**Low motorised linear stage for horizontal use**

**Who needs it**
- Plants that run their own small assembly and inspection machines, and pay for the repairs. The stage carries fixtures under tooling that is already in place.

**Performance**
- Stroke 250 mm, at 500 mm/s, reached in 0.2 s with full load.
- Payload 24 kg (235 N), with its centre of gravity up to 163 mm along the travel or 29 mm across it from the table's middle.
- Continuous push 170 N.
- Returns to a position within ±0.02 mm.
- The guide lasts 6,000 km at full load and overhang.
- If control fails at full speed and load, with the motor still pushing, the stage stops itself undamaged.

**Fit**
- Table at most 42 mm above the mounting face; nothing above 50 mm.
- Body at most 65 mm wide, or 105 mm with sensors and plugs. Length at most 610 mm with the motor. Mass at most 2.7 kg.
- Machine plate: two rows of screws 43 mm apart, at 0, 30, 130, 230 and 330 mm, M5 from below or M4 from above. Two 5 mm dowels in one row, at 65 and 295 mm.
- Fixtures: four M4 on 52 × 46 mm, and two 3 mm dowels 46 mm apart between them.
- Plant-standard servo: 100 W, 220 V, 3,000 rpm, 0.32 N m (0.95 peak), 40 mm square, 80 mm long; 30 mm pilot, two M4 on a 46 mm circle, shaft 8 × 25 mm. It has no brake.
- 24 V signals for home and both ends of travel.

**Surroundings and upkeep**
- Dry, dusty hall. A dropped M2 screw must not reach the drive or guide.
- Greased without dismantling. Motor and drive parts are changed without disturbing the guide.

**Volume, cost and maker**
- 1,500 a year; a middle-priced product.
- The maker builds motion components. Tools that pay only above some 10,000 pieces a year are ruled out, and assembly is by hand.

## Design

**What the load asks**

The payload's overhang matters more than its weight: 235 N × 163 mm is 38.3 N m in pitch. Across the travel, 235 N × 29 mm is only 6.8 N m. The energy at full speed, with the carriage and the turning parts, is about 3.6 J, which is like 28.8 kg moving at 0.5 m/s. Reaching that in 0.2 s takes 28.8 × 2.5 = 72 N, so the 170 N push sizes the drive.

**One lead fits this motor**

A belt on a 20 mm pulley gives 0.32 / 0.010 = 32 N, so it would need a reducer. A ball screw of 10 mm lead gives 3,000 / 60 × 10 = 500 mm/s and 2π × 0.32 × 0.85 / 0.010 = 171 N. A 5 mm lead halves the speed, and a 20 mm lead halves the push. I take a 12 mm screw with a 10.2 mm root. Over 384 mm between bearings its first whirl is near 13,000 rpm, far above 3,000.

The motor stands in line. Beside the body it would make 58 + 40 = 98 mm, against 65.

**Getting the table under 42 mm**

The 40 mm motor must clear the machine plate, so the screw's axis lies 20.5 mm up. A bought 13 mm rail under a 24 mm nut, with a 3 mm floor and a 5 mm table, already makes 45 mm. Two small rails beside the nut, with 20 mm blocks, take 64 mm before there are any walls.

So the base itself is the guide. The nut lies between two ball rows 28.4 mm apart and 10 mm high. Above the axis come the nut at 32.5, the carriage's hoop at 33.6, the cover strip's crown at 34.75, the cover at 36.5 and the table at 37 mm.

**Steel only where the balls run**

A steel channel of this section, about 530 mm² by 382 mm, weighs 1.6 kg; in aluminium it is 0.55 kg. Steel would bring the stage to about 3.5 kg. The base is therefore extruded 6063-T6, with two hardened 100Cr6 raceways held by lips rolled over their bevels. Their grooves are ground after that, in one holding, so the seats need not be exact.

Each side has 22 loaded balls of 3.5 mm. In pitch the end ball takes 65 N, plus 5 N of weight. The equivalent load is 44 × 70 = 3.08 kN. With a rating of 15.8 kN the life is 100 × (15.8 / 3.08)³ = 13,500 km. On the worst ball's contact alone I estimate about 9,000 km, still to be tested.

**A carriage that reaches round the strip**

Bellows folding to a fifth would add about 62 mm at each end, which is too long. A stainless strip, 33 × 0.1 mm, lies on magnets over the 29.6 mm channel and rises through the carriage. Two sprung shoes lay it down again. At their 50 mm bend it sees 195,000 × 0.1 / (2 × 50) = 195 MPa.

The table therefore stands on two wings outside the strip, joined to the ball block by webs 40 mm long and 4.1 mm thick. Half the pitch moment twists each web to about 91 MPa; a 16MnCr5 core yields in shear near 250. Fatigue at their 0.5 mm corners has to be worked out. The carriage is milled 16MnCr5, with its grooves case-hardened.

**Letting the nut set the screw's line**

The nut's seat is ground with the ball grooves, so the nut is the datum. The housing and tail block can each shift 0.2 mm on the base's ends, and are tightened with the carriage beside them. A preloaded pair of 7900 bearings fixes the motor end; a 685 floats at the tail. The disc coupling is rated at 1 N m, above the motor's 0.95 peak.

**Stopping a runaway**

At the 505 N peak push, 3.6 J takes 7.1 mm to brake. The limits switch 0.5 mm past the stroke and the buffers stand 2 mm further, so the controller must slow within the stroke. A runaway ends in a polyurethane buffer of about 750 N/mm. With the motor pushing it is squeezed by 3.84 mm of the 5.2 free, at 2.9 kN.

At the motor end the nut's bore opens toward the buffer. A C45 plate bridges it, so the blow goes into the carriage's steel and not into the nut's end.

At the tail the blow lies above the two M3 screws, and the heel pivots on the base, so each screw takes about 2.1 kN of its 4.9 kN proof load. The flange's ears then see 2,100 × 6.1 / (6.8 × 6.5² / 6) = 270 MPa as plain cantilevers. That is about the yield of 6061-T6, so the tail block is of quenched and tempered 42CrMo4: 650 / 270 gives 2.4 against yield, for about 50 g more.

**Signals without a moving cable**

Three slot sensors stand on brackets in the base's side slot, and a flag on the carriage passes through them. Their leads run low along the base to one plug. The limits conduct while lit, so a broken lead stops the travel.

**Tools for 1,500 a year**

The housing is gravity die-cast in A356, because a pressure die would not pay. It is machined where it holds bearings and motor. The tail block has small volume and square faces, so it is milled. Cover, cap, ball turnarounds, shoes and buffers are small mouldings with draft. Strip clamps, wiper plates, flag and brackets are laser-cut, so they need no tools of their own.

**Assembly and repair**

1. Lock and grind the raceways, then fit magnets and pins.
2. Slide in the carriage, fill its balls at the tail and close the circuits.
3. Screw in the nut on its shaft from the motor end, and add the stop plate.
4. Fit the housing, bearings and locknut; set the housing, then the tail block.
5. Add end cap, strip, cover, coupling, motor and sensors.

The coupling is reached through the window. The screw and nut come out at the motor end with the carriage still in the base. A nipple behind a hole in the cover greases nut and guide. A worn guide cannot be renewed on site: base and carriage go back as a set. That follows from grinding the grooves in place, and the buyer has still to be asked about it.

**Check against the brief**

- Stroke, speed and acceleration: met; 250 mm, 500 mm/s and 72 N needed of 171.
- Push: just missed. The screw gives 171 N, and the drag of wipers and shoes comes off that; the shoes alone take about 2 × 5 × 0.2 = 2 N. Speed and motor fix the lead, and the next motor size, 60 mm square, would stand above the 50 mm allowed: will the buyer accept what wipers and balls leave of 169 N, once that is measured?
- Payload and guide life: not shown with the balls' preload, which must be added to the sum. Without it the rating gives 13,500 km, against 6,000. The bought screw's life must be confirmed from its rating.
- Repeatability: missed while the screw warms up, else to be tested. There is no scale on the carriage, and a screw 10 K warmer grows about 0.037 mm over 323 mm, against 0.02. Is this needed from cold? It takes a scale and a moving cable. The bought nut's axial play also has to be specified.
- Runaway: missed for a tall payload, else to be tested. The buffers and the tail's flange hold by calculation; the stop plate and the housing's screws still need their sums. At both ends a tall payload tips as it stops, and one off to a side yaws, which loads the guide and the webs; how tall it may be has to be worked out.
- Heights: missed for a load that hangs far out toward the motor, else met; table 37 mm of 42, window screws 44.5 mm of 50. The housing stands above the table, so a load reaching more than about 70 mm toward the motor at the end of stroke may need a riser of about 8 mm. That makes 45 mm, against 42. A load centred 163 mm out reaches that far, and the brief names no side: can such loads hang out toward the tail?
- Width: met; 58 mm of 65, and about 93 mm of 105 with sensors and plugs.
- Length and mass: met by calculation; 547 mm of 610 and 2.5 kg of 2.7, to be weighed.
- Plate, fixture and motor interfaces: met; 43 mm rows, 52 × 46 mm table holes, 30 mm pilot and 46 mm circle, as asked.
- Signals: met; three 24 V sensors, for home and both ends.
- Dropped screws: met, they land on strip, cover or ledges. Fine dust is to be tested.
- Greasing and repair: met; by the nipple, and with the carriage left in the base.
- Cost: not costed; parts, tools and hours have to be priced at 1,500 a year before release.

**A tall load that a runaway could tip**

The model that follows has no limit for the load's height, and can't be released until one is worked out. The riser and a scale aren't in it either; they and the push wait for the buyer's answer.

design.py (build123d, millimetres) builds the pieces and their assembly, and ends with product, the parts list, where each made piece names the folder of its shop programs. Part 1 of 2:

FILE: design.py
"""Flat ball screw stage with a built-in guideway: 58 wide, 250 stroke, 10 lead, 100 W servo in line.

x runs from the tail cap to the motor, z up from the mounting face. The sensors are on +y, the motor's plugs on -y.
"""

from math import ceil, cos, radians, sin, sqrt, tan

from build123d import *


# ---- The stage
STROKE, OVERTRAVEL, LEAD = 250, 2.5, 10
BODY_L = STROKE + 216
AXIS_Z = 20.5  # screw and motor
CARRIAGE_X = 206
STROKE_START = 78  # past each stop, 5.2 are free for the buffer to give
TAIL_STOP, MOTOR_STOP = STROKE_START - OVERTRAVEL, STROKE_START + STROKE + OVERTRAVEL
DRAFT = 1
PITCH = {1.6: 0.35, 2: 0.4, 2.5: 0.45, 3: 0.5, 4: 0.7, 5: 0.8}  # ISO coarse threads
CLEARANCE = {1.6: 1.8, 2: 2.2, 2.5: 2.9, 3: 3.4, 4: 4.5}

# ---- Base
CAP_L, HOUSING_L = 10, 74
BASE_L = BODY_L - CAP_L - HOUSING_L
HOUSING_X = CAP_L + BASE_L
BASE_W, FOOT_W, RIDGE_W = 58, 52, 35
BAND_Z, LEDGE_Z, RIDGE_Z = 7.5, 18, 27.5
LEDGE_EDGE, BASE_EDGE = 1, 0.5
CHANNEL_W, FLOOR_Z = 29.6, 3.2
SLOT_Z, SLOT_MOUTH, SLOT_H, SLOT_LIP, SLOT_DEPTH = 12.8, 3.4, 5.7, 1.3, 4  # T-slots for DIN 562 M3 nuts
MAGNET_W, MAGNET_H, MAGNET_PLAY = 1.5, 1.5, 0.1  # in a rebate along each side of the channel
MAGNET_Y = (CHANNEL_W + MAGNET_W + MAGNET_PLAY) / 2
MOUNT_XS, MOUNT_Y, MOUNT_BORE, MOUNT_THREAD_L = (20, 50, 150, 250, 350), 21.5, 4.4, 13  # M5 from below, M4 from above
BASE_DOWEL_XS, BASE_DOWEL_D, BASE_DOWEL_DEPTH = (85, 85 + STROKE - 20), 5, 6  # 5 H7
UPPER_SCREW, LOWER_SCREW = (20.5, 12.5), (17, 4.5)  # y and z of the screws in the base's ends
CAP_THREAD_L, TAIL_THREAD_L, HOUSING_THREAD_L = 7, 9, 9.5
PIN_AT, PIN_D, PIN_L, PIN_DEPTH, PIN_PRESS, PIN_LEAD_IN = (21, 4.5), 3, 10, 5, 0.02, 0.3  # pressed to the floor of their holes; they carry the housing while it is set
PIN_HOLE_L = PIN_L - PIN_DEPTH + 1
FLOAT = 0.2  # housing and tail block shift so far each way on the base's ends, to be set in line with the nut

# ---- Ball guide: 15.8 kN for 100 km by ISO 14728-1, and 13,500 km at the rated load and overhang
BALL_D, ROW_Y, ROW_Z = 3.5, 14.2, 10
ROW_BALLS, BALL_PITCH, TURN_BALL_ANGLE = 22, 3.52, 78  # and three in each turn
ARCH_R, CONTACT_ANGLE, CONTACT_R = 0.52 * BALL_D, 45, BALL_D / 2  # gothic arches; the balls are picked from grades 0.002 apart for a light preload
CROWN, CROWN_L = 0.01, 5  # the carriage's grooves are relieved at their ends, so that a ball takes up its load by degrees
ENTRY, ENTRY_ANGLE = 0.3, 30  # mouths of the grooves and return bores, wider than the turns
RACE_FACE_Y, RACE_T, RACE_H, RACE_EDGE, RACE_BEVEL = 14.6, 3.1, 6.5, 0.3, 1
RACE_L = BASE_L - 1
TURN_R, TURN_DIP, RETURN_D = 2.8, 20, 3.8  # the turns dip, so that the return bores pass under the nut
TURN_Y, TURN_Z = ROW_Y - TURN_R * cos(radians(TURN_DIP)), ROW_Z - TURN_R * sin(radians(TURN_DIP))
RETURN_Y, RETURN_Z = 2 * TURN_Y - ROW_Y, 2 * TURN_Z - ROW_Z
TURN_T, TURN_TOP, TURN_SCREW_AT, PEG_AT = 5.6, 13.2, (4.2, 6.1), (12.3, 5.5)
PEG_D, PEG_L, PEG_PLAY, SCOOP_D, SCOOP_X = 2, 2, 0.1, 3, 2.5  # the scoop's lip meets a ball at 45 degrees
RETURN_GUIDE_R, RETURN_GUIDE_L = TURN_R - RETURN_D / 2, 4.6
WIPER_T, WIPER_Y, WIPER_PLAY, WIPER_PLATE_T = 1, 7.5, 0.15, 0.5
WIPER_LIP_D = BALL_D + 0.5  # the raceway squeezes the lip by a sixth of its height
TURN_STACK = TURN_T + WIPER_T + WIPER_PLATE_T

# ---- Carriage
BLOCK_L, BLOCK_W, BLOCK_Z, DECK_Z = 80, 28.2, 3.7, 25.5  # its ends stay low, under the strip's slopes
BRIDGE_L, BRIDGE_Z, BRIDGE_R = 40, 32.2, 3.5
HOOP_L, HOOP_W, HOOP_Z, GAP_W, GAP_X = 22, 17, 33.6, 12, 10  # the hoop closes the nut's seat; beyond it the bores lie open on top
WEB_Z, STRIP_WAY, WEB_R = 28.1, 34.4, 0.5  # the webs pass over the ridge and under the strip
WING_L, WING_IN, WING_OUT, WING_Z, WING_TOP = 64, 19.5, 26.8, 26, 35.1
TABLE_Z, PAD_L, PAD_PITCH, TABLE_HOLE_Y, TABLE_DOWEL_D = 37, 11, 26, 23, 3
CATCH_X, CATCH_Y, CATCH_Z = 19, 26.1, 30.9  # ledges for the cover's snaps
GREASE_X, GREASE_Z = -13.5, 31.4
GREASE_D, GREASE_DIP, GREASE_L, NIPPLE_D, NIPPLE_L, GREASE_PLUG_L = 2, 6, 23.5, 4, 3.5, 2
FLAG_SCREW_X, FLAG_SCREW_Z = 4.2, 31.7
BLOCK_THREAD_L = 5.5

# ---- Ball screw 1210 and its bearings
SCREW_D, SCREW_ROOT_D, SCREW_BALL_D, SCREW_WAY_D = 12, 10.2, 2.4, 12.4
FLATS_W, FLATS_L = 8, 8  # a spanner holds the screw's tail here while the locknut is tightened
NUT_D, NUT_L, NUT_X, NUT_WAY_D = 24, 26, -10, 13.5  # a screw-in nut; its shoulder lies at NUT_X in the carriage
NOSE_D, NOSE_PITCH, NOSE_EDGE, NUT_NOSE_L, NECK_D, NECK_L = 20, 1, 0.3, 10, 18.4, 4  # M20 x 1; grease runs round its neck
NUT_SEAT_L, NUT_ENTRY_D = NUT_L + 1, NUT_D + 0.4  # the seat is ground to H6, in one holding with the ball grooves
BUFFER_D, BUFFER_BORE, BUFFER_L, BUFFER_MOUTH = 21, 13, 15, 10
BUFFER_PEG_D, BUFFER_PEG_L, BUFFER_PEG_PCD, BUFFER_PRESS = 3, 4, 17.2, 0.2  # two pegs hold it, and keep its horns under the strip
BUFFER_PEGS = [(s * BUFFER_PEG_PCD / sqrt(8), -BUFFER_PEG_PCD / sqrt(8)) for s in (-1, 1)]
PILOT_W, PILOT_Z = 2 * (RACE_FACE_Y - FLOAT), FLOOR_Z + 2 * FLOAT  # tail block and tongue enter between the raceways
TAIL_FACE_X = TAIL_STOP - BLOCK_L / 2 - BUFFER_L
TAIL_L, TAIL_BORE_DEPTH, TAIL_EDGE = TAIL_FACE_X - CAP_L, 8.5, 0.5
TAIL_FLANGE_T, TAIL_FLANGE_W, TAIL_FLANGE_ZS, HEEL_W, HEEL_Z, TAIL_FLANGE_R = 6.5, 47, (9.2, 16), 21, 2, 2.2
TAIL_SEAT_T, TAIL_SEAT_Y = 5, 17.4  # the flange bears the buffer's blow; its ears step down for the heads of two M3, class 12.9
TONGUE_L, TONGUE_EDGE = 4, 0.5
MOTOR_FACE_X = HOUSING_X - TONGUE_L  # the motor end's buffer stands on the tongue
STOP_T = MOTOR_FACE_X - BUFFER_L - (MOTOR_STOP + BLOCK_L / 2)  # the stop plate's ears, which bear on the block's end
STOP_W, STOP_EAR_Z, STOP_R, STOP_SPIGOT_L = 28.6, TURN_TOP + 0.2, 1, 6
STOP_SCREW_AT, STOP_SCREW_D, STOP_THREAD_L = (12.6, 15.1), 1.6, 3.2  # two M1.6 keep it on; the blow presses it onto its seat
TAIL_BEARING, TAIL_BEARING_X = (5, 11, 5), 15  # 685
FIXED_BEARING, FIXED_BEARING_X = (10, 22, 6), HOUSING_X + 9  # 7900, a pair
CLIP_D, CLIP_T = 4, 0.7  # DIN 6799
SHIM_D, SHIM_T = 14, 1.5  # hardened; it bears on the screw's full diameter
SPACER_D, SPACER_BORE, SPACER_L, SPACER_EDGE = 13.6, 10.05, 9.5, 0.2
LOCKNUT_W, LOCKNUT_L, LOCKNUT_SCREW_X = 16, 8, 5.5  # a hexagon, for a long socket of 23 across
RETAINER_X = FIXED_BEARING_X + 2 * FIXED_BEARING[2]
RETAINER_D, RETAINER_PITCH, RETAINER_L, RETAINER_BORE = 24, 1, 9.5, 18.5  # M24 x 1
RETAINER_NOSE_D, RETAINER_NOSE_L, RETAINER_SLOT_W, RETAINER_SLOT_DEPTH = 21.8, 4.5, 3, 1.5
RETAINER_EDGE, RETAINER_NOSE_EDGE = 0.6, 0.3
LOCKNUT_X = RETAINER_X + SPACER_L
COUPLING_X, COUPLING_D, COUPLING_L, COUPLING_BORE = LOCKNUT_X + LOCKNUT_L + 0.5, 20, 23, 8
COUPLING_HUB_L, COUPLING_WAY_D = 8.5, 8.5  # only the hubs touch the shafts; the motor's passes clear through the discs and their ring
COUPLING_SCREW_XS, COUPLING_SCREW_Y, COUPLING_SCREW_Z = (4.2, COUPLING_L - 4.2), 6.4, 2.5
LEAD_IN = 0.5  # bores, seats and the shaft's steps

# ---- Housing; x from its joint with the base
HOUSING_Z, HOUSING_H, HOUSING_CORNER, HOUSING_EDGE, HOUSING_STOCK = 0.5, 42.5, 5, 1, 1.1
NOSE_L, NOSE_R = 19, 42
CHEEK_Y, CHEEK_L, CHEEK_R = 18, 21, 36  # the nose narrows to the ridge
EAR_L, EAR_RUN_OUT = 6, 18
NOTCH_L, NOTCH_W, NOTCH_R = 6.3, 34, 1.6
WINDOW_X, WINDOW_L, WINDOW_W, WINDOW_T, WINDOW_R, WINDOW_PLAY = 47.3, 42, 37.5, 2, 2.8, 0.2
WINDOW_SCREW_PITCH, WINDOW_THREAD_L, WINDOW_HOLE_D = (34, 30), 5, 2.4
OPENING_L, OPENING_W, OPENING_R, OPENING_Z = 26.5, 22.6, 3, 29.5
LOCK_SCREW_X = 22.8
PILOT_D, CHAMBER_X = 30, 31.5
SEAT_X, SEAT_END_X, RETAINER_THREAD_X = FIXED_BEARING_X - HOUSING_X, 21.5, 23.5
RELIEF_D, RELIEF_DEPTH = 18.5, SHIM_T + 0.4
HOUSING_SCREW_X, HOUSING_SCREW_WAY_D = 32, 7.5

# ---- End cap
CAP_BOW, CAP_FACE_W, CAP_CORNER = 2.4, 50, (7, 28.6)
CAP_KNEE_Z, CAP_SLOPE, CAP_BROW_R, CAP_EDGE = 17, 20, 1.5, 0.5
CAP_BORE_D, CAP_FLOOR, CAP_WALL = 6.6, 3, 2
CAP_ROOM_W, CAP_ROOM_ZS, CAP_BOSS_YS = 48, (1.5, 8.8, 16.5), (12, 21.8)  # room for the tail block's flange

# ---- Cover strip and what guides it
STRIP_W, STRIP_T, STRIP_CORNER = 33, 0.1, 1  # 195 MPa at the shoes and 100 at the crown
CLAMP_L, CLAMP_T, CLAMP_PITCH, CLAMP_THREAD_L = 10, 1.2, 17, 5.8
CLAMP_XS = (13, HOUSING_X + 1)
STRIP_TAKE_UP = 1  # its tail end is forked, and is clamped where it settles
LIFT_Z, CROWN_R, FOOT_R, LIFT_ANGLE = 34.65, 95, 50, 12  # the arch that the strip takes by itself, with no pull on it
LIFT_FLAT = (LIFT_Z - RIDGE_Z - (CROWN_R + FOOT_R + STRIP_T) * (1 - cos(radians(LIFT_ANGLE)))) / sin(radians(LIFT_ANGLE))
SHOE_X = (CROWN_R + FOOT_R + STRIP_T) * sin(radians(LIFT_ANGLE)) + LIFT_FLAT * cos(radians(LIFT_ANGLE))
RAMP_L, RAMP_W, RAMP_Y, RAMP_EDGE, RAMP_PLAY = 34, 6, 12, 0.5, 0.02  # two runners carry its crown
RAMP_PEG_X, RAMP_PEG_D, RAMP_PEG_L, RAMP_PRESS = 8, 2.5, 3, 0.08
SHOE_L, SHOE_W, SHOE_R, SHOE_WALL, SHOE_FLOOR, SHOE_LIFT = 6, 33, 2.5, 0.9, 1.5, 0.6
SHOE_H = WING_TOP - RIDGE_Z - STRIP_T - SHOE_LIFT
SPRING_Y, SPRING_D, SPRING_WIRE, SPRING_COILS, SPRING_FREE = 10, 3.2, 0.35, 5, 8.3  # 5 N on a shoe lay the strip down to 0.02
SPRING_L = WING_TOP - RIDGE_Z - STRIP_T - SHOE_FLOOR
SPRING_PIN_D, SPRING_PIN_GRIP, SPRING_PIN_L, SPRING_PIN_TIP = SPRING_D - 2 * SPRING_WIRE + 0.08, 0.8, 2, 1.6  # the end coils grip these pins, so the shoes stay in the cover

# ---- Carriage cover
COVER_L, COVER_W, COVER_R, COVER_Z, COVER_TOP, COVER_EDGE = 107, 57, 10, 28.2, 36.5, 0.6
COVER_END_WALL, COVER_SKIRT, PAD_PLAY = 1.25, 1.45, 0.15
COVER_MOUTH_W, COVER_MOUTH_Z = 36, 29.6  # each end is notched over the strip and its clamps
BARB_L, BARB_Y, BARB_LAND, BARB_RAMP = 8, 26.35, 0.3, 20  # the holding faces lean 45 degrees, so the cover pulls off by one end
BARB_Z = COVER_Z + (COVER_W / 2 - COVER_SKIRT - BARB_Y) / tan(radians(BARB_RAMP)) + BARB_LAND
SHOE_RIB_T, SHOE_PLAY, SHOE_LEAD_IN = 1.3, 0.25, 0.4
KNOCKOUT_L, KNOCKOUT_TOP, KNOCKOUT_R, KNOCKOUT_SLIT, KNOCKOUT_TIE = 14.8, 34.6, 2, 1, 1.5
PORT_D = 4.6

# ---- Sensors and flag
SENSOR_Y, SHELF_Z, BRACKET_T, BRACKET_BEND_R, BRACKET_TOP = 39.2, 4.5, 2.5, 1.25, 16.3
TAIL_LIMIT_X, HOME_X, MOTOR_LIMIT_X = 56.5, 314, 335.5
SENSOR_HOLE_X, SENSOR_HOLE_PITCH, SENSOR_FOOT_T, SENSOR_PLUG_END, SENSOR_LEAD_Z = -7, 7, 3.3, 29, 3.4
SENSOR_H, SENSOR_SLOT_W, SENSOR_SLOT_Z, SENSOR_BEAM_Z = 15.4, 5, 6.6, 13.2
SHELF_Y, SHELF_CORNER, TAB_W, TAB_L, TAB_HOLE_D, WEB_FOOT_Z, BRACKET_SCREW_IN = 46, 3, 6.2, 9, 3, 6.5, 4.5
TAB_NECK_W, TAB_HEAD_L = 5, 5.5
# Each bracket along x: its web, its shelf, the ends that have a cable-tie tab, its sensors with the way their leads point
TAIL_BRACKET = dict(web=(42, 100), shelf=(46.5, 88), tabs=(1,), sensors=((TAIL_LIMIT_X, 1),))
MOTOR_BRACKET = dict(web=(271, 381), shelf=(283, 369), tabs=(-1, 1), sensors=((HOME_X, -1), (MOTOR_LIMIT_X, 1)))
FLAG_L, FLAG_T, FLAG_BEND_R, FLAG_TOP, FLAG_ARM_Z, FLAG_TIP_Z = 14, 0.8, 0.8, 34.3, 27, 12.5
FLAG_TOE_X, FLAG_TOE_Z = -21, SHELF_Z + SENSOR_BEAM_Z + 1.5  # the toe breaks the tail limit's beam

# ---- Servo motor, 40 frame: 30 pilot, two M4 on a 46 circle, shaft 8 x 25
MOTOR_W, MOTOR_L, MOTOR_FLANGE_T, MOTOR_PCD, MOTOR_SHAFT_L = 40, 80, 6, 46, 25
MOTOR_SCREWS = [(-s * MOTOR_PCD / sqrt(8), s * MOTOR_PCD / sqrt(8)) for s in (1, -1)]
MOTOR_THREAD_L = 7.2
POWER_SEAT, ENCODER_SEAT = (47.5, -22.3), (69.2, -28.5)  # x and y of the plugs' seats on the motor
POWER_SCREWS, ENCODER_SCREWS = [(-11, 9.5), (11, 9.5), (-11, -9.5), (11, -9.5)], [(-6, 7), (6, -7)]
PLUG_FLANGE_T, ENCODER_GLAND_ANGLE = 2, 12

X, Y, Z = Vector(1, 0, 0), Vector(0, 1, 0), Vector(0, 0, 1)
FOOTED = (Align.CENTER, Align.CENTER, Align.MIN)
SIDES = (-1, 1)


# ---- Features that several pieces use


def across(x):
    """The plane square to the travel at x; its sketches are in y and z."""
    return Plane.YZ.offset(x)


def level(z):
    return Plane.XY.offset(z)


def symmetric(half):
    """A polygon from its half on the positive side, listed upward."""
    Polygon(*half, *[(-u, v) for u, v in reversed(half)], align=None)


def patch(u0, u1, v0, v1, radius=0, mode=Mode.ADD):
    """A rectangle by its edges."""
    with Locations(((u0 + u1) / 2, (v0 + v1) / 2)):
        if radius:
            RectangleRounded(abs(u1 - u0), abs(v1 - v0), radius, mode=mode)
        else:
            Rectangle(abs(u1 - u0), abs(v1 - v0), mode=mode)


def slab(x0, x1, y0, y1, z0, z1, mode=Mode.ADD):
    """A box by its faces."""
    with Locations(((x0 + x1) / 2, (y0 + y1) / 2, (z0 + z1) / 2)):
        Box(abs(x1 - x0), abs(y1 - y0), abs(z1 - z0), mode=mode)


def drafted(way, length, angle=DRAFT, mode=Mode.ADD, sketch=None):
    """An extrusion that narrows by the draft angle as it goes, or widens if that is negative."""
    for prism in extrude(sketch, length, dir=way, mode=Mode.PRIVATE).solids():
        start = prism.faces().sort_by(Axis((0, 0, 0), way))[0]
        walls = [f for f in prism.faces() if abs(f.normal_at().dot(way)) < 0.5]
        add(prism.draft(walls, Plane(start.center(), z_dir=way), angle), mode=mode)


def rods(points, way, d, length, mode=Mode.ADD):
    with Locations(*[Plane(p, z_dir=way) for p in points]):
        Cylinder(d / 2, length, align=FOOTED, mode=mode)


def holes(points, way, d, depth, lead_in=0):
    rods(points, way, d, depth, Mode.SUBTRACT)
    if lead_in:
        with Locations(*[Plane(p, z_dir=way) for p in points]):
            Cone(d / 2 + lead_in, d / 2, lead_in, align=FOOTED, mode=Mode.SUBTRACT)


def drill_depth(size, thread_l):
    """A blind tapped hole is drilled two pitches deeper than its thread."""
    return thread_l + 2 * PITCH[size]


def tapped(points, way, size, thread_l):
    holes(points, way, size, thread_l)
    holes(points, way, size - PITCH[size], drill_depth(size, thread_l))


def pair(x, y, z):
    return [(x, s * y, z) for s in SIDES]


def buffer_holes(x):
    """Where a buffer's pegs enter the face at x."""
    return [(x, y, AXIS_Z + z) for y, z in BUFFER_PEGS]


def spring_pins(points, way):
    """Pins that a spring's end coil grips, with tapered tips."""
    rods(points, way, SPRING_PIN_D, SPRING_PIN_GRIP)
    with Locations(*[Plane(Vector(p) + way * SPRING_PIN_GRIP, z_dir=way) for p in points]):
        Cone(SPRING_PIN_D / 2, SPRING_PIN_TIP / 2, SPRING_PIN_L - SPRING_PIN_GRIP, align=FOOTED)


def pegs(points, way, d, length, tip):
    """Press pegs, tapered over their last millimetre."""
    rods(points, way, d, length - 1)
    with Locations(*[Plane(Vector(p) + way * (length - 1), z_dir=way) for p in points]):
        Cone(d / 2, tip / 2, 1, align=FOOTED)


def turned(outline):
    """A solid of revolution about x, from its outline in x and radius."""
    with BuildSketch() as section:
        Polygon(*outline, align=None)
    revolve(section.sketch, Axis.X)


def ring_outline(bore, d, length, edge):
    a, b = bore / 2, d / 2
    return [(edge, a), (length - edge, a), (length, a + edge), (length, b - edge), (length - edge, b), (edge, b), (0, b - edge), (0, a + edge)]


# ---- Base and raceways


def base_outline(slots):
    """The outside of the base from foot to ridge, on +y."""
    foot, side, ridge, e = FOOT_W / 2, BASE_W / 2, RIDGE_W / 2, BASE_EDGE
    return [(foot - e, 0), (foot, e), (foot, BAND_Z), (side - e, BAND_Z), (side, BAND_Z + e), *slots, (side, LEDGE_Z - LEDGE_EDGE),
            (side - LEDGE_EDGE, LEDGE_Z), (ridge + e, LEDGE_Z), (ridge, LEDGE_Z + e), (ridge, RIDGE_Z - e), (ridge - e, RIDGE_Z)]


def base_section(stock=0, rolled=True):
    """The extrusion, with stock on the underside and in the raceway seats. The lips beside the seats are rolled over the raceways' bevels."""
    side = BASE_W / 2
    t_slot = [(side, -SLOT_MOUTH), (side - SLOT_LIP, -SLOT_MOUTH), (side - SLOT_LIP, -SLOT_H), (side - SLOT_DEPTH, -SLOT_H)]
    t_slot = [(y, SLOT_Z + h / 2) for y, h in t_slot] + [(y, SLOT_Z - h / 2) for y, h in reversed(t_slot)]
    seat_y, seat_h, rebate_y = RACE_FACE_Y + RACE_T - stock, RACE_H - 2 * stock, CHANNEL_W / 2 + MAGNET_W + MAGNET_PLAY
    with BuildSketch() as section:
        symmetric(base_outline(t_slot))
        patch(-CHANNEL_W / 2, CHANNEL_W / 2, FLOOR_Z, RIDGE_Z, mode=Mode.SUBTRACT)
        patch(-rebate_y, rebate_y, RIDGE_Z - MAGNET_H, RIDGE_Z, mode=Mode.SUBTRACT)
        patch(BASE_EDGE - FOOT_W / 2, FOOT_W / 2 - BASE_EDGE, -stock, BASE_EDGE)
        patch(-seat_y, seat_y, ROW_Z - seat_h / 2, ROW_Z + seat_h / 2, mode=Mode.SUBTRACT)
        for s in SIDES:
            for up in SIDES:
                wall, edge, lip = CHANNEL_W / 2, ROW_Z + up * RACE_H / 2, RACE_FACE_Y + RACE_BEVEL - CHANNEL_W / 2
                corners = [(wall, edge), (wall + lip, edge), (wall, edge - up * lip)] if rolled else [(wall, edge), (wall - lip / 2, edge), (wall, edge + 2 * up * lip)]
                Polygon(*[(s * y, z) for y, z in corners], align=None)
    return section.sketch


MOUNT_HOLES = [p for x in MOUNT_XS for p in pair(x, MOUNT_Y, 0)]
BASE_DOWELS = [(x, -MOUNT_Y, 0) for x in BASE_DOWEL_XS]


def make_base(rolled=True):
    with BuildPart() as base:
        extrude(across(0) * base_section(rolled=rolled), BASE_L, dir=X)
        holes(MOUNT_HOLES, Z, MOUNT_BORE, LEDGE_Z)
        holes(MOUNT_HOLES, Z, 5, MOUNT_THREAD_L)
        holes(BASE_DOWELS, Z, BASE_DOWEL_D, BASE_DOWEL_DEPTH)
        tapped(pair(0, *UPPER_SCREW), X, 3, TAIL_THREAD_L)
        tapped(pair(0, *LOWER_SCREW), X, 3, CAP_THREAD_L)
        tapped(pair(BASE_L, *UPPER_SCREW), -X, 4, HOUSING_THREAD_L)
        holes(pair(BASE_L, *PIN_AT), -X, PIN_D - PIN_PRESS, PIN_DEPTH, lead_in=PIN_LEAD_IN)
    return base.part


def arch_centres(way):
    """The centres of a groove's two flanks, about its ball; way 1: it is cut toward +y. The ball touches each flank at the contact angle."""
    shift, angle = ARCH_R - CONTACT_R, radians(CONTACT_ANGLE)
    return [(-way * shift * cos(angle), s * shift * sin(angle)) for s in SIDES]


def gothic_arch(way, relief=0):
    with BuildSketch() as arch:
        for centre, mode in zip(arch_centres(way), (Mode.ADD, Mode.INTERSECT)):
            with Locations(centre):
                Circle(ARCH_R + relief, mode=mode)
    return arch.sketch


def make_raceway():
    """Hardened insert, whose groove is ground once it is locked in the base; the origin is on its ball row, and its back is on +y."""
    face, half = RACE_FACE_Y - ROW_Y, RACE_H / 2
    with BuildPart() as raceway:
        with BuildSketch(across(0)) as section:
            patch(face, face + RACE_T, -half, half)
            chamfer(section.vertices().group_by(Axis.X)[-1], RACE_EDGE)
            chamfer(section.vertices().group_by(Axis.X)[0], RACE_BEVEL)
            add(gothic_arch(1), mode=Mode.SUBTRACT)
        extrude(amount=RACE_L)
    return raceway.part


# ---- Housing


def housing_casting():
    """The housing's outside as it leaves the die, parted at the underside of its ears."""
    lean = (HOUSING_H - BAND_Z) * tan(radians(DRAFT))
    with BuildPart() as casting:
        with BuildSketch(level(BAND_Z)) as plan:
            patch(-2 * lean, HOUSING_L + lean + HOUSING_STOCK, -FOOT_W / 2, FOOT_W / 2)
            fillet(plan.vertices().group_by(Axis.X)[-1], HOUSING_CORNER)
        drafted(Z, HOUSING_H - BAND_Z)
        drafted(-Z, BAND_Z - HOUSING_Z, sketch=plan.sketch)
        with BuildSketch(Plane.XZ):
            with BuildLine():
                RadiusArc((0, RIDGE_Z), (NOSE_L, HOUSING_H), NOSE_R)
                Polyline((NOSE_L, HOUSING_H), (NOSE_L, HOUSING_H + 1), (-3, HOUSING_H + 1), (-3, RIDGE_Z), (0, RIDGE_Z))
            make_face()
        extrude(amount=BASE_W, both=True, mode=Mode.SUBTRACT)
        for s in SIDES:
            with BuildSketch(level(LEDGE_Z)):
                with BuildLine():
                    RadiusArc((0, s * CHEEK_Y), (CHEEK_L, s * FOOT_W / 2), s * CHEEK_R)
                    Polyline((CHEEK_L, s * FOOT_W / 2), (CHEEK_L, s * BASE_W), (-3, s * BASE_W), (-3, s * CHEEK_Y), (0, s * CHEEK_Y))
                make_face()
            extrude(amount=HOUSING_H - LEDGE_Z + 1, dir=(0, -s * tan(radians(DRAFT)), 1), mode=Mode.SUBTRACT)
        brow = [e for e in casting.edges() if e.bounding_box().min.Z > RIDGE_Z - 0.1 and e.bounding_box().max.Z > HOUSING_H - 1]
        fillet([e for e in brow if abs(e.center().Y) > 1 or e.center().X > CHEEK_L], HOUSING_EDGE)
        with BuildSketch(level(BAND_Z)):
            Polygon(*[(x, s * y) for s in SIDES for x, y in [(-2 * lean, BASE_W / 2), (EAR_L, BASE_W / 2), (EAR_RUN_OUT + 4, FOOT_W / 2 - 1)][::-s]], align=None)
        drafted(Z, LEDGE_Z - BAND_Z)
        for s in SIDES:  # the ledges' chamfer runs on
            with BuildSketch(across(-3)):
                Polygon(*[(s * (BASE_W / 2 - LEDGE_EDGE), LEDGE_Z), (s * BASE_W / 2, LEDGE_Z - LEDGE_EDGE), (s * BASE_W / 2, LEDGE_Z)][::s], align=None)
            extrude(amount=EAR_RUN_OUT, dir=X, mode=Mode.SUBTRACT)
    return casting.part


WINDOW_SCREWS = [p for s in SIDES for p in pair(WINDOW_X + s * WINDOW_SCREW_PITCH[0] / 2, WINDOW_SCREW_PITCH[1] / 2, HOUSING_H - WINDOW_T)]


def make_housing():
    rear = [(HOUSING_L, 0, AXIS_Z)]
    with BuildPart() as housing:
        add(housing_casting())
        slab(0, HOUSING_L, -BASE_W, BASE_W, 0, 2 * HOUSING_H, Mode.INTERSECT)
        with BuildSketch(across(0)) as tongue:  # it enters the base's channel, and takes the buffer and the strip clamp's screws
            patch(-PILOT_W / 2, PILOT_W / 2, PILOT_Z, RIDGE_Z)
            chamfer(tongue.vertices().group_by(Axis.Y)[0], TONGUE_EDGE)
        extrude(amount=-TONGUE_L)
        holes(buffer_holes(-TONGUE_L), X, BUFFER_PEG_D, BUFFER_PEG_L + 0.5)
        holes([(-TONGUE_L, 0, AXIS_Z)], X, SCREW_WAY_D, TONGUE_L + SEAT_X, lead_in=PIN_LEAD_IN)
        holes(rear, -X, PILOT_D, HOUSING_L - CHAMBER_X, lead_in=LEAD_IN)
        holes([(CHAMBER_X, 0, AXIS_Z)], -X, RETAINER_D, CHAMBER_X - RETAINER_THREAD_X, lead_in=LEAD_IN)
        holes(rear, -X, RETAINER_D - RETAINER_PITCH, HOUSING_L - SEAT_END_X)
        holes([(SEAT_END_X, 0, AXIS_Z)], -X, FIXED_BEARING[1], SEAT_END_X - SEAT_X, lead_in=LEAD_IN)
        holes([(SEAT_X, 0, AXIS_Z)], -X, RELIEF_D, RELIEF_DEPTH)
        tapped([(HOUSING_L, y, AXIS_Z + z) for y, z in MOTOR_SCREWS], -X, 4, MOTOR_THREAD_L)
        holes(pair(HOUSING_L, *UPPER_SCREW), -X, HOUSING_SCREW_WAY_D, HOUSING_L - HOUSING_SCREW_X)
        holes(pair(0, *UPPER_SCREW), X, CLEARANCE[4], HOUSING_SCREW_X)
        holes(pair(0, *PIN_AT), X, PIN_D + 2 * FLOAT, PIN_HOLE_L, lead_in=PIN_LEAD_IN)
        for s in SIDES:  # the T-slots run out in the ears
            slab(0, EAR_L, s * (BASE_W / 2 - SLOT_DEPTH), s * BASE_W, SLOT_Z - SLOT_H / 2, SLOT_Z + SLOT_H / 2, Mode.SUBTRACT)
        with BuildSketch(level(RIDGE_Z)):
            patch(-NOTCH_L, NOTCH_L, -NOTCH_W / 2, NOTCH_W / 2, NOTCH_R)
        extrude(amount=HOUSING_H, mode=Mode.SUBTRACT)
        tapped(pair(CLAMP_XS[1] - HOUSING_X, CLAMP_PITCH / 2, RIDGE_Z), -Z, 4, CLAMP_THREAD_L)
        with BuildSketch(level(HOUSING_H)), Locations((WINDOW_X, 0)):
            RectangleRounded(WINDOW_L + 2 * WINDOW_PLAY, WINDOW_W + 2 * WINDOW_PLAY, WINDOW_R + WINDOW_PLAY)
        extrude(amount=-WINDOW_T, mode=Mode.SUBTRACT)
        with BuildSketch(level(HOUSING_H)), Locations((WINDOW_X, 0)):
            RectangleRounded(OPENING_L, OPENING_W, OPENING_R)
        extrude(amount=OPENING_Z - HOUSING_H, mode=Mode.SUBTRACT)
        tapped(WINDOW_SCREWS, -Z, 2, WINDOW_THREAD_L)
        holes([(LOCK_SCREW_X, 0, HOUSING_H)], -Z, 3, HOUSING_H - AXIS_Z)
    return housing.part


def make_window():
    with BuildPart() as window:
        with BuildSketch():
            RectangleRounded(WINDOW_L, WINDOW_W, WINDOW_R)
            with GridLocations(*WINDOW_SCREW_PITCH, 2, 2):
                Circle(WINDOW_HOLE_D / 2, mode=Mode.SUBTRACT)
        extrude(amount=WINDOW_T)
    return window.part


def retainer_outline():
    bore, nose, thread, e = RETAINER_BORE / 2, RETAINER_NOSE_D / 2, RETAINER_D / 2, RETAINER_EDGE
    return [(0, bore), (RETAINER_L, bore), (RETAINER_L, thread - e), (RETAINER_L - e, thread), (RETAINER_NOSE_L + e, thread),
            (RETAINER_NOSE_L, thread - e), (RETAINER_NOSE_L, nose), (RETAINER_NOSE_EDGE, nose), (0, nose - RETAINER_NOSE_EDGE)]


def make_bearing_retainer():
    """Threaded ring that clamps the outer rings, slotted for a castle key."""
    with BuildPart() as retainer:
        turned(retainer_outline())
        with BuildSketch(across(RETAINER_L)):
            Rectangle(2 * RETAINER_D, RETAINER_SLOT_W)
            Rectangle(RETAINER_SLOT_W, 2 * RETAINER_D)
        extrude(amount=-RETAINER_SLOT_DEPTH, mode=Mode.SUBTRACT)
    return retainer.part


def make_spacer():
    with BuildPart() as spacer:
        turned(ring_outline(SPACER_BORE, SPACER_D, SPACER_L, SPACER_EDGE))
    return spacer.part


# ---- Tail end


def tail_flange():
    """Two ears for the screws, and a heel that bears on the end of the base's floor."""
    low, high = TAIL_FLANGE_ZS
    with BuildSketch() as flange:
        symmetric([(HEEL_W / 2, HEEL_Z), (HEEL_W / 2, low), (TAIL_FLANGE_W / 2, low), (TAIL_FLANGE_W / 2, high)])
        fillet(flange.vertices(), TAIL_FLANGE_R)
    return flange.sketch


def make_tail_block():
    """Its flange lies on the base's end, under the cap, and shifts there until the bearing is in line with the nut."""
    with BuildPart() as block:
        with BuildSketch(level(PILOT_Z)) as plan:
            patch(0, TAIL_L, -PILOT_W / 2, PILOT_W / 2)
            chamfer(plan.vertices().group_by(Axis.X)[-1], TAIL_EDGE)
        extrude(amount=RIDGE_Z - PILOT_Z)
        extrude(across(0) * tail_flange(), TAIL_FLANGE_T, dir=-X)
        for s in SIDES:
            slab(-TAIL_FLANGE_T, -TAIL_SEAT_T, s * TAIL_SEAT_Y, s * TAIL_FLANGE_W / 2, *TAIL_FLANGE_ZS, Mode.SUBTRACT)
        holes(pair(0, *UPPER_SCREW), -X, 3 + 2 * FLOAT, TAIL_SEAT_T)
        holes([(TAIL_L, 0, AXIS_Z)], -X, TAIL_BEARING[1], TAIL_BORE_DEPTH, lead_in=0.4)
        holes(buffer_holes(TAIL_L), -X, BUFFER_PEG_D, BUFFER_PEG_L + 0.5)
        tapped(pair(CLAMP_XS[0] - CAP_L, CLAMP_PITCH / 2, RIDGE_Z), -Z, 4, CLAMP_THREAD_L)
    return block.part


def cap_face(setback):
    """What lies behind the end cap's bowed face, which leans back above the ledges."""
    side, corner = CAP_FACE_W / 2, CAP_CORNER
    with BuildPart() as behind:
        with BuildSketch(level(CAP_KNEE_Z)) as plan:
            with BuildLine():
                ThreePointArc((setback + CAP_BOW, -side), (setback, 0), (setback + CAP_BOW, side))
                flank = [(CAP_BOW, side), corner, (CAP_L, BASE_W / 2 + 0.4), (2 * CAP_L, BASE_W / 2 + 0.4)]
                Polyline(*[(setback + x, y) for x, y in flank], *[(setback + x, -y) for x, y in reversed(flank)])
            make_face()
        extrude(amount=CAP_KNEE_Z + 1, dir=-Z)
        extrude(plan.sketch, RIDGE_Z - CAP_KNEE_Z + 3, dir=(tan(radians(CAP_SLOPE)), 0, 1))
    return behind.part


def cap_room():
    """The hollow in the back of the end cap, round the bosses of its two screws."""
    (floor, boss, ledge), (inner, outer), side, ridge = CAP_ROOM_ZS, CAP_BOSS_YS, CAP_ROOM_W / 2, RIDGE_W / 2 - CAP_WALL
    with BuildPart() as room:
        with BuildSketch(across(CAP_L)) as section:
            symmetric([(inner, floor), (inner, boss), (outer, boss), (outer, floor), (side, floor), (side, ledge), (ridge, ledge), (ridge, RIDGE_Z - CAP_WALL)])
            fillet(section.vertices(), 1)
        drafted(-X, CAP_L)
        add(cap_face(CAP_WALL), mode=Mode.INTERSECT)
    return room.part


def make_end_cap():
    """The lower two screws hold it; through the upper two holes a driver reaches the tail block's."""
    side, floor = BASE_W / 2, BASE_W / 2 - SLOT_DEPTH
    notch = [(side, SLOT_Z - SLOT_H / 2), (floor, SLOT_Z - SLOT_H / 2), (floor, SLOT_Z + SLOT_H / 2), (side, SLOT_Z + SLOT_H / 2)]
    screws = [p[1:] for p in pair(0, *UPPER_SCREW) + pair(0, *LOWER_SCREW)]
    with BuildPart() as cap:
        with BuildSketch(across(CAP_L)):
            symmetric(base_outline(notch))
        drafted(-X, CAP_L + 1)
        add(cap_face(0), mode=Mode.INTERSECT)
        brow = cap.edges().filter_by_position(Axis.Z, RIDGE_Z - 0.2, RIDGE_Z).sort_by(Axis.X)[0]
        fillet(brow, CAP_BROW_R)
        fillet([e for e in cap.edges().filter_by_position(Axis.Z, LEDGE_Z - 0.3, LEDGE_Z) if e.center().X < CAP_L / 2], CAP_EDGE)
        add(cap_room(), mode=Mode.SUBTRACT)
        with BuildSketch(across(CAP_L - CAP_FLOOR)), Locations(*screws):
            Circle(CAP_BORE_D / 2)
        drafted(-X, CAP_L, -DRAFT, Mode.SUBTRACT)
        holes(pair(CAP_L, *LOWER_SCREW), -X, CLEARANCE[3], CAP_FLOOR)
    return cap.part


def make_buffer():
    """A horseshoe round the screw, open where the strip passes; its foot is at x = 0."""
    with BuildPart() as buffer:
        with BuildSketch(across(0)):
            Circle(BUFFER_D / 2)
            Circle(BUFFER_BORE / 2, mode=Mode.SUBTRACT)
            patch(-BUFFER_D, BUFFER_D, DECK_Z - AXIS_Z, BUFFER_D, mode=Mode.SUBTRACT)
            patch(-BUFFER_MOUTH / 2, BUFFER_MOUTH / 2, 0, BUFFER_D, mode=Mode.SUBTRACT)
        drafted(X, BUFFER_L, DRAFT / 2)
        pegs([(0, y, z) for y, z in BUFFER_PEGS], -X, BUFFER_PEG_D + BUFFER_PRESS, BUFFER_PEG_L, BUFFER_PEG_D - 0.6)
    return buffer.part


# ---- Carriage; x from its middle

TABLE_THREADS = [p for s in SIDES for p in pair(s * PAD_PITCH, TABLE_HOLE_Y, TABLE_Z)]
TABLE_DOWELS = pair(0, TABLE_HOLE_Y, TABLE_Z)
FLAG_SCREWS = [(s * FLAG_SCREW_X, WING_OUT, FLAG_SCREW_Z) for s in SIDES]
RAMP_PEGS = [p for s in SIDES for p in pair(s * RAMP_PEG_X, RAMP_Y, BRIDGE_Z)]
PORT, GREASE_WAY = (GREASE_X, -WING_OUT, GREASE_Z), Vector(0, cos(radians(GREASE_DIP)), -sin(radians(GREASE_DIP)))
NOSE_THREAD_L = NUT_NOSE_L + 1.5
NOSE_CORE_L = NOSE_THREAD_L + 2 * NOSE_PITCH
GAP_END_X, GAP_Z = -BRIDGE_L / 2 - GAP_W / 2 - 0.5, AXIS_Z + NUT_WAY_D / 6  # the middle of the round end of the gap over the screw's way, and its floor
CIRCUITS = [Pos(0, s * TURN_Y, TURN_Z) * Rot(90 - s * (90 - TURN_DIP), 0, 0) for s in SIDES]  # each ball circuit's plane; its y points to the loaded row


def ball_groove(way):
    """A groove of the carriage, about its row: straight in the middle, crowned toward both ends."""
    straight = BLOCK_L / 2 - CROWN_L
    with BuildPart() as groove:
        extrude(across(0) * gothic_arch(way), straight, dir=X, both=True)
        for end in SIDES:
            loft([across(end * straight) * gothic_arch(way), across(end * BLOCK_L / 2) * gothic_arch(way, CROWN)], ruled=True)
    return groove.part


def ball_mouths(points, way, d):
    with Locations(*[Plane(p, z_dir=way) for p in points]):
        Cone(d / 2 + ENTRY, 0, (d / 2 + ENTRY) / tan(radians(ENTRY_ANGLE)), align=FOOTED, mode=Mode.SUBTRACT)

def make_carriage():
    half, side, shoulder = BLOCK_L / 2, BLOCK_W / 2, [(NUT_X, 0, AXIS_Z)]
    with BuildPart() as carriage:
        with BuildSketch(across(0)) as section:
            symmetric([(side, BLOCK_Z), (side, WEB_Z), (WING_IN, WEB_Z), (WING_IN, WING_Z), (WING_OUT, WING_Z), (WING_OUT, WING_TOP),
                       (STRIP_WAY / 2, WING_TOP), (STRIP_WAY / 2, BRIDGE_Z)])
            fillet(section.vertices().filter_by_position(Axis.Y, WEB_Z - WEB_R, BRIDGE_Z + WEB_R), WEB_R)
        extrude(amount=WING_L / 2, both=True)
        with BuildSketch(level(DECK_Z)):  # only the bridge joins the wings to the block
            for end in SIDES:
                patch(end * BRIDGE_L / 2, end * BLOCK_L, -WING_IN, WING_IN, BRIDGE_R)
        extrude(amount=TABLE_Z - DECK_Z, mode=Mode.SUBTRACT)
        slab(-half, half, -side, side, BLOCK_Z, DECK_Z)
        slab(-HOOP_L / 2, HOOP_L / 2, -HOOP_W / 2, HOOP_W / 2, BRIDGE_Z, HOOP_Z)
        for s in SIDES:
            for x in (-PAD_PITCH, 0, PAD_PITCH):
                slab(x - PAD_L / 2, x + PAD_L / 2, s * WING_IN, s * WING_OUT, WING_TOP, TABLE_Z)
            for end in SIDES:
                slab(end * CATCH_X, end * half, s * CATCH_Y, s * WING_OUT, WING_Z, CATCH_Z, Mode.SUBTRACT)
            with Locations((0, s * ROW_Y, ROW_Z)):
                add(ball_groove(-s), mode=Mode.SUBTRACT)
        holes(TABLE_THREADS, -Z, 4, TABLE_Z - WING_Z)
        holes(TABLE_DOWELS, -Z, TABLE_DOWEL_D, TABLE_Z - WING_Z)
        holes(RAMP_PEGS, -Z, RAMP_PEG_D, RAMP_PEG_L + 0.3)
        holes([(half, 0, AXIS_Z)], -X, NUT_ENTRY_D, half - NUT_X - NUT_SEAT_L)
        holes([(NUT_X + NUT_SEAT_L, 0, AXIS_Z)], -X, NUT_D, NUT_SEAT_L, lead_in=(NUT_ENTRY_D - NUT_D) / 2)
        holes(shoulder, -X, NOSE_D, NOSE_THREAD_L, lead_in=NOSE_EDGE)
        holes(shoulder, -X, NOSE_D - NOSE_PITCH, NOSE_CORE_L)
        holes(shoulder, -X, NUT_WAY_D, half)
        with BuildSketch(level(GAP_Z)):  # no feather edges where the bores break out
            SlotCenterPoint((-half, 0), (GAP_END_X, 0), GAP_W)
            patch(GAP_X, half, -GAP_W / 2, GAP_W / 2, BRIDGE_R)
        extrude(amount=TABLE_Z - AXIS_Z, mode=Mode.SUBTRACT)
        holes(pair(half, RETURN_Y, RETURN_Z), -X, RETURN_D, BLOCK_L)
        for end in SIDES:
            ball_mouths(pair(end * half, ROW_Y, ROW_Z), -end * X, BALL_D)
            ball_mouths(pair(end * half, RETURN_Y, RETURN_Z), -end * X, RETURN_D)
            tapped(pair(end * half, *TURN_SCREW_AT), -end * X, 2, BLOCK_THREAD_L)
            holes(pair(end * half, *PEG_AT), -end * X, PEG_D, PEG_L + 0.5)
        tapped(pair(half, *STOP_SCREW_AT), -X, STOP_SCREW_D, STOP_THREAD_L)
        tapped(FLAG_SCREWS, -Y, 2.5, BLOCK_THREAD_L - 0.5)
        # Grease runs from the port round the nut's neck, into the nut, and down into both return bores
        holes([PORT], GREASE_WAY, GREASE_D, GREASE_L)
        tapped([PORT], Y, NIPPLE_D, NIPPLE_L + 0.5)
        holes(pair(GREASE_X, RETURN_Y, BLOCK_Z), Z, 2 - PITCH[2], AXIS_Z - BLOCK_Z)
        holes(pair(GREASE_X, RETURN_Y, BLOCK_Z), Z, 2, GREASE_PLUG_L + 0.7)
    return carriage.part


def stop_outline():
    """Seen along the travel: two ears over the turnaround, and a belly in its saddle."""
    with BuildSketch() as outline:
        with Locations((0, AXIS_Z)):
            Circle(NUT_D / 2)
        patch(-STOP_W, STOP_W, DECK_Z, TABLE_Z, mode=Mode.SUBTRACT)
        patch(-STOP_W / 2, STOP_W / 2, STOP_EAR_Z, DECK_Z)
        fillet(outline.vertices().filter_by_position(Axis.Y, TURN_TOP, TABLE_Z), STOP_R)
    return outline.sketch


def make_stop_plate():
    """Spans the mouth of the nut's bore, and passes the buffer's blow to the block's end at x = 0; its spigot stiffens it, and ends well short of the nut."""
    r, tip = NUT_D / 2, -STOP_SPIGOT_L
    with BuildPart() as plate:
        with BuildSketch(Plane.XZ.shift_origin((0, 0, AXIS_Z))):
            Polygon((0, 0), (0, r), (tip + LEAD_IN, r), (tip, r - LEAD_IN), (tip, 0), align=None)
        revolve(axis=Axis((0, 0, AXIS_Z), X))
        slab(tip, 0, -r, r, DECK_Z, TABLE_Z, Mode.SUBTRACT)
        extrude(across(0) * stop_outline(), STOP_T, dir=X)
        holes([(tip, 0, AXIS_Z)], X, NUT_WAY_D, STOP_T - tip)
        slab(tip, STOP_T, -GAP_W / 2, GAP_W / 2, AXIS_Z, DECK_Z, Mode.SUBTRACT)
        holes(pair(0, *STOP_SCREW_AT), X, CLEARANCE[STOP_SCREW_D], STOP_T)
    return plate.part


def turnaround_outline():
    """Seen along the travel; the nut and the buffers pass over its middle."""
    with BuildSketch() as outline:
        patch(-BLOCK_W / 2, BLOCK_W / 2, BLOCK_Z, TURN_TOP)
        with Locations((0, AXIS_Z)):
            Circle(NUT_ENTRY_D / 2, mode=Mode.SUBTRACT)
    return outline.sketch


def ball_turn():
    """The balls' way through a turnaround, open toward the block."""
    with BuildPart() as way:
        with BuildSketch(across(0)):
            with Locations((TURN_R, 0)):
                Circle(RETURN_D / 2)
            patch(0, TURN_R, -RETURN_D / 2, RETURN_D / 2)
        revolve(axis=Axis((0, 0, 0), -Z), revolution_arc=180)
    return way.part


def make_turnaround():
    """Turns the balls of both circuits from the loaded rows into the return bores; the block's end is at x = 0."""
    ways = [circuit * room for room in (ball_turn(), make_return_guide()) for circuit in CIRCUITS]
    with BuildPart() as turnaround:
        drafted(X, TURN_T + WIPER_T, sketch=across(0) * turnaround_outline())
        for s in SIDES:  # the wipers' recesses; the screws clamp the land between them
            slab(TURN_T, TURN_STACK, s * (WIPER_Y - WIPER_PLAY), s * BLOCK_W, 0, AXIS_Z, Mode.SUBTRACT)
        rods(pair(SCOOP_X, ROW_Y, ROW_Z), X, SCOOP_D, TURN_T - SCOOP_X)  # the scoops lift the balls out of the raceways
        add(ways, mode=Mode.SUBTRACT)
        pegs(pair(TURN_STACK, *PEG_AT), -X, PEG_D - PEG_PLAY, PEG_L + TURN_STACK, PEG_D - 0.6)
        holes(pair(0, *TURN_SCREW_AT), X, CLEARANCE[2], TURN_STACK)
    return turnaround.part


def make_return_guide():
    """The half-round inner wall of a turn."""
    with BuildPart() as guide:
        Cylinder(RETURN_GUIDE_R, RETURN_GUIDE_L)
        split(bisect_by=Plane.YZ, keep=Keep.TOP)
    return guide.part


def make_wiper():
    """Drawn free; its lip is squeezed in the raceway's groove."""
    with BuildPart() as wiper:
        with BuildSketch(across(0)):
            add(turnaround_outline())
            patch(-BLOCK_W, WIPER_Y, 0, AXIS_Z, mode=Mode.SUBTRACT)
            with Locations((ROW_Y, ROW_Z)):
                Circle(WIPER_LIP_D / 2)
            with Locations(PEG_AT):
                Circle(PEG_D / 2, mode=Mode.SUBTRACT)
        extrude(amount=WIPER_T / 2, both=True)
    return wiper.part


def make_wiper_plate():
    """Keeps the wipers in their recesses, and spreads the screws' load on the turnaround."""
    with BuildPart() as plate:
        with BuildSketch(across(0)):
            add(turnaround_outline())
            with Locations(*[(s * y, z) for y, z in (TURN_SCREW_AT, PEG_AT) for s in SIDES]):
                Circle(CLEARANCE[2] / 2, mode=Mode.SUBTRACT)
        extrude(amount=WIPER_PLATE_T)
    return plate.part


def make_strip_guide():
    """An arched runner under the strip's crown, pegged to the carriage's bridge."""
    with BuildPart() as guide:
        with BuildSketch(Plane.XZ) as arch:
            with Locations((0, LIFT_Z - BRIDGE_Z - CROWN_R)):
                Circle(CROWN_R - RAMP_PLAY)
            patch(-RAMP_L / 2, RAMP_L / 2, 0, LIFT_Z, mode=Mode.INTERSECT)
            fillet(arch.vertices().filter_by_position(Axis.Y, RAMP_EDGE, LIFT_Z), RAMP_EDGE)
        extrude(amount=RAMP_W / 2, both=True)
        pegs([(s * RAMP_PEG_X, 0, 0) for s in SIDES], -Z, RAMP_PEG_D + RAMP_PRESS, RAMP_PEG_L, RAMP_PEG_D - 0.5)
    return guide.part


def shoe_trough():
    with BuildPart() as trough:
        with BuildSketch(level(SHOE_H)):
            RectangleRounded(SHOE_L - 2 * SHOE_WALL, SHOE_W - 2 * SHOE_WALL, 0.5)
        drafted(-Z, SHOE_H - SHOE_FLOOR)
    return trough.part


def make_shoe():
    """Lays the strip down again; it hangs in the cover by its two springs."""
    with BuildPart() as shoe:
        with BuildSketch(level(SHOE_H)):
            Rectangle(SHOE_L, SHOE_W)
        drafted(-Z, SHOE_H)
        fillet(shoe.edges().filter_by(Axis.Y).group_by(Axis.Z)[0], SHOE_R)
        add(shoe_trough(), mode=Mode.SUBTRACT)
        spring_pins(pair(0, SPRING_Y, SHOE_FLOOR), Z)
    return shoe.part


def make_shoe_spring():
    with BuildPart() as spring:
        Cylinder(SPRING_D / 2, SPRING_L, align=FOOTED)
        Cylinder(SPRING_D / 2 - SPRING_WIRE, SPRING_L, align=FOOTED, mode=Mode.SUBTRACT)
    return spring.part


def cover_room():
    with BuildPart() as room:
        with BuildSketch(level(COVER_Z)):
            RectangleRounded(COVER_L - 2 * COVER_END_WALL, COVER_W - 2 * COVER_SKIRT, COVER_R - COVER_END_WALL)
        extrude(amount=WING_TOP - COVER_Z, taper=DRAFT)
    return room.part


def cover_windows():
    """The six openings for the pads; they reach down to the snaps' faces."""
    with BuildPart() as windows:
        with BuildSketch(level(BARB_Z)):
            with GridLocations(PAD_PITCH, WING_IN - PAD_PLAY + COVER_W / 2 - COVER_SKIRT, 3, 2):
                Rectangle(PAD_L + 2 * PAD_PLAY, COVER_W / 2 - COVER_SKIRT - WING_IN + PAD_PLAY)
        drafted(Z, TABLE_Z - BARB_Z, -DRAFT)
    return windows.part


def cover_side_holes():
    """Through the near skirt: the grease port, and the slit round the knock-out for a flag on this side."""
    half = KNOCKOUT_L / 2
    with BuildPart() as openings:
        with BuildSketch(Plane.XZ.offset(COVER_W / 2 - COVER_SKIRT - 0.3)):
            patch(-half, half, COVER_Z - 5, KNOCKOUT_TOP, KNOCKOUT_R)
            patch(KNOCKOUT_SLIT - half, half - KNOCKOUT_SLIT, COVER_Z - 6, KNOCKOUT_TOP - KNOCKOUT_SLIT, KNOCKOUT_R - KNOCKOUT_SLIT, Mode.SUBTRACT)
            patch(-KNOCKOUT_TIE / 2, KNOCKOUT_TIE / 2, COVER_Z, COVER_TOP, mode=Mode.SUBTRACT)
            patch(-half, half, COVER_Z - 6, COVER_Z, mode=Mode.SUBTRACT)
            with Locations((GREASE_X, GREASE_Z)):
                Circle(PORT_D / 2)
        extrude(amount=COVER_SKIRT + 1)
    return openings.part


def cover_notches():
    """In the far skirt the knock-out is gone, for the flag; both ends are notched over the strip."""
    with BuildPart() as notches:
        with BuildSketch(level(COVER_Z)):
            patch(-KNOCKOUT_L / 2, KNOCKOUT_L / 2, WING_OUT - 1, COVER_W / 2 + 1)
        extrude(amount=KNOCKOUT_TOP - COVER_Z, taper=DRAFT)
        with BuildSketch(level(COVER_Z)):
            for end in SIDES:
                patch(end * SHOE_X, end * (COVER_L / 2 + 1), -COVER_MOUTH_W / 2, COVER_MOUTH_W / 2)
        extrude(amount=COVER_MOUTH_Z - COVER_Z, taper=DRAFT)
    return notches.part


SPRING_SEATS = [p for end in SIDES for p in pair(end * SHOE_X, SPRING_Y, WING_TOP)]


def make_carriage_cover():
    skirt, root = COVER_W / 2 - COVER_SKIRT, COVER_W / 2 - COVER_SKIRT + 0.3
    rib_x, rib_y = SHOE_X - SHOE_L / 2 - SHOE_PLAY, SHOE_W / 2 + SHOE_PLAY
    with BuildPart() as cover:
        with BuildSketch(level(COVER_Z)):
            RectangleRounded(COVER_L, COVER_W, COVER_R)
        extrude(amount=COVER_TOP - COVER_Z, taper=DRAFT)
        fillet(cover.edges().group_by(Axis.Z)[-1], COVER_EDGE)
        add([cover_room(), cover_windows(), cover_side_holes(), cover_notches()], mode=Mode.SUBTRACT)
        for end in SIDES:
            with BuildSketch(level(WING_TOP)):  # the shoe's guide
                patch(end * (rib_x - SHOE_RIB_T), end * (COVER_L / 2 - COVER_END_WALL / 2), -rib_y - SHOE_RIB_T, rib_y + SHOE_RIB_T)
                patch(end * rib_x, end * COVER_L, -rib_y, rib_y, mode=Mode.SUBTRACT)
            drafted(-Z, WING_TOP - COVER_MOUTH_Z)
            with BuildSketch(level(COVER_MOUTH_Z)):  # its lead-in
                patch(end * (rib_x - SHOE_LEAD_IN), end * (COVER_L / 2 - COVER_END_WALL + SHOE_LEAD_IN / 2), -rib_y - SHOE_LEAD_IN, rib_y + SHOE_LEAD_IN)
            extrude(amount=3 * SHOE_LEAD_IN, taper=30, mode=Mode.SUBTRACT)
            with BuildSketch(across(end * PAD_PITCH)):  # snaps
                for s in SIDES:
                    barb = [(root, COVER_Z), (root, BARB_Z + root - BARB_Y), (BARB_Y, BARB_Z), (BARB_Y, BARB_Z - BARB_LAND), (skirt, COVER_Z)]
                    Polygon(*[(s * y, z) for y, z in barb][::s], align=None)
            extrude(amount=BARB_L / 2, both=True)
        spring_pins(SPRING_SEATS, -Z)
    return cover.part


def make_flag():
    arm_y, blade_y, r, t = WING_OUT + FLAG_T, SENSOR_Y - FLAG_T / 2, FLAG_BEND_R, FLAG_T
    with BuildPart() as flag:
        with BuildSketch(across(-FLAG_L / 2)) as section:
            Polygon((WING_OUT, FLAG_TOP), (WING_OUT, FLAG_ARM_Z - t), (blade_y, FLAG_ARM_Z - t), (blade_y, FLAG_TIP_Z), (blade_y + t, FLAG_TIP_Z),
                    (blade_y + t, FLAG_ARM_Z), (arm_y, FLAG_ARM_Z), (arm_y, FLAG_TOP), align=None)
            for y, z, radius in ((arm_y, FLAG_ARM_Z, r), (WING_OUT, FLAG_ARM_Z - t, r + t), (blade_y, FLAG_ARM_Z - t, r), (blade_y + t, FLAG_ARM_Z, r + t)):
                fillet(section.vertices().sort_by_distance((y, z, 0))[0], radius)
        extrude(amount=FLAG_L)
        slab(FLAG_TOE_X, 0, blade_y, blade_y + t, FLAG_TIP_Z, FLAG_TOE_Z)
        holes(FLAG_SCREWS, Y, CLEARANCE[2.5], t)
    return flag.part


# ---- Cover strip


STRIP_HOLE_XS = [x - CARRIAGE_X for x in CLAMP_XS]
STRIP_ENDS = (STRIP_HOLE_XS[0] - CLAMP_L / 2 + STRIP_TAKE_UP, STRIP_HOLE_XS[1] + CLAMP_L / 2)


def strip_face(offset):
    """One face of the strip as it lies, over the carriage's middle at x = 0; offset 0 is its underside."""
    angle, high, low = radians(LIFT_ANGLE), CROWN_R + offset, FOOT_R + STRIP_T - offset
    foot = (SHOE_X, RIDGE_Z + offset)
    upper = (high * sin(angle), LIFT_Z + offset - high * (1 - cos(angle)))
    lower = (foot[0] - low * sin(angle), foot[1] + low * (1 - cos(angle)))
    RadiusArc((-upper[0], upper[1]), upper, high)
    for s, end in zip(SIDES, STRIP_ENDS):
        b, c, d = [(s * x, z) for x, z in (upper, lower, foot)]
        Line(b, c)
        RadiusArc(c, d, -s * low)
        Line(d, (end, foot[1]))
        if offset:
            Line((end, RIDGE_Z), (end, foot[1]))


def strip_openings(tail_x, motor_x):
    """Two open slots at the tail clamp's screws, and two holes at the motor clamp's."""
    with BuildSketch() as openings:
        for s in SIDES:
            SlotCenterPoint((tail_x - CLAMP_L / 2, s * CLAMP_PITCH / 2), (tail_x + STRIP_TAKE_UP, s * CLAMP_PITCH / 2), CLEARANCE[4])
            with Locations((motor_x, s * CLAMP_PITCH / 2)):
                Circle(CLEARANCE[4] / 2)
    return openings.sketch


def make_cover_strip():
    """Drawn as it lies; the hump is elastic and travels with the carriage."""
    with BuildPart() as strip:
        with BuildSketch(Plane.XZ):
            with BuildLine():
                strip_face(0)
                strip_face(STRIP_T)
            make_face()
        extrude(amount=STRIP_W / 2, both=True)
        fillet(strip.edges().filter_by(Axis.Z), STRIP_CORNER)
        extrude(level(RIDGE_Z) * strip_openings(*STRIP_HOLE_XS), STRIP_T, dir=Z, mode=Mode.SUBTRACT)
    return strip.part


def make_strip_clamp():
    with BuildPart() as clamp:
        with BuildSketch():
            RectangleRounded(CLAMP_L, STRIP_W, STRIP_CORNER)
            with GridLocations(0, CLAMP_PITCH, 1, 2):
                Circle(CLEARANCE[4] / 2, mode=Mode.SUBTRACT)
        extrude(amount=CLAMP_T)
    return clamp.part


# ---- Sensor brackets


def bracket_screws(web, **_):
    return [(x, BASE_W / 2 + BRACKET_T, SLOT_Z) for x in (web[0] + BRACKET_SCREW_IN, web[1] - BRACKET_SCREW_IN)]


def sensor_screws(sensors, **_):
    return [(x + way * SENSOR_HOLE_X, SENSOR_Y + s * SENSOR_HOLE_PITCH / 2, SHELF_Z) for x, way in sensors for s in SIDES]


def tie_holes(shelf, tabs, **_):
    return [(shelf[end > 0] + end * (TAB_L - TAB_W / 2), SHELF_Y - TAB_W / 2, SHELF_Z) for end in tabs]


def tie_tab(x, end):
    """A cable-tie tab at that end of a shelf: a neck, and a wider head round its hole."""
    patch(x - end * 2, x + end * (TAB_L - 2), SHELF_Y - TAB_NECK_W, SHELF_Y)
    patch(x + end * (TAB_L - TAB_HEAD_L), x + end * TAB_L, SHELF_Y - TAB_W, SHELF_Y, 1)
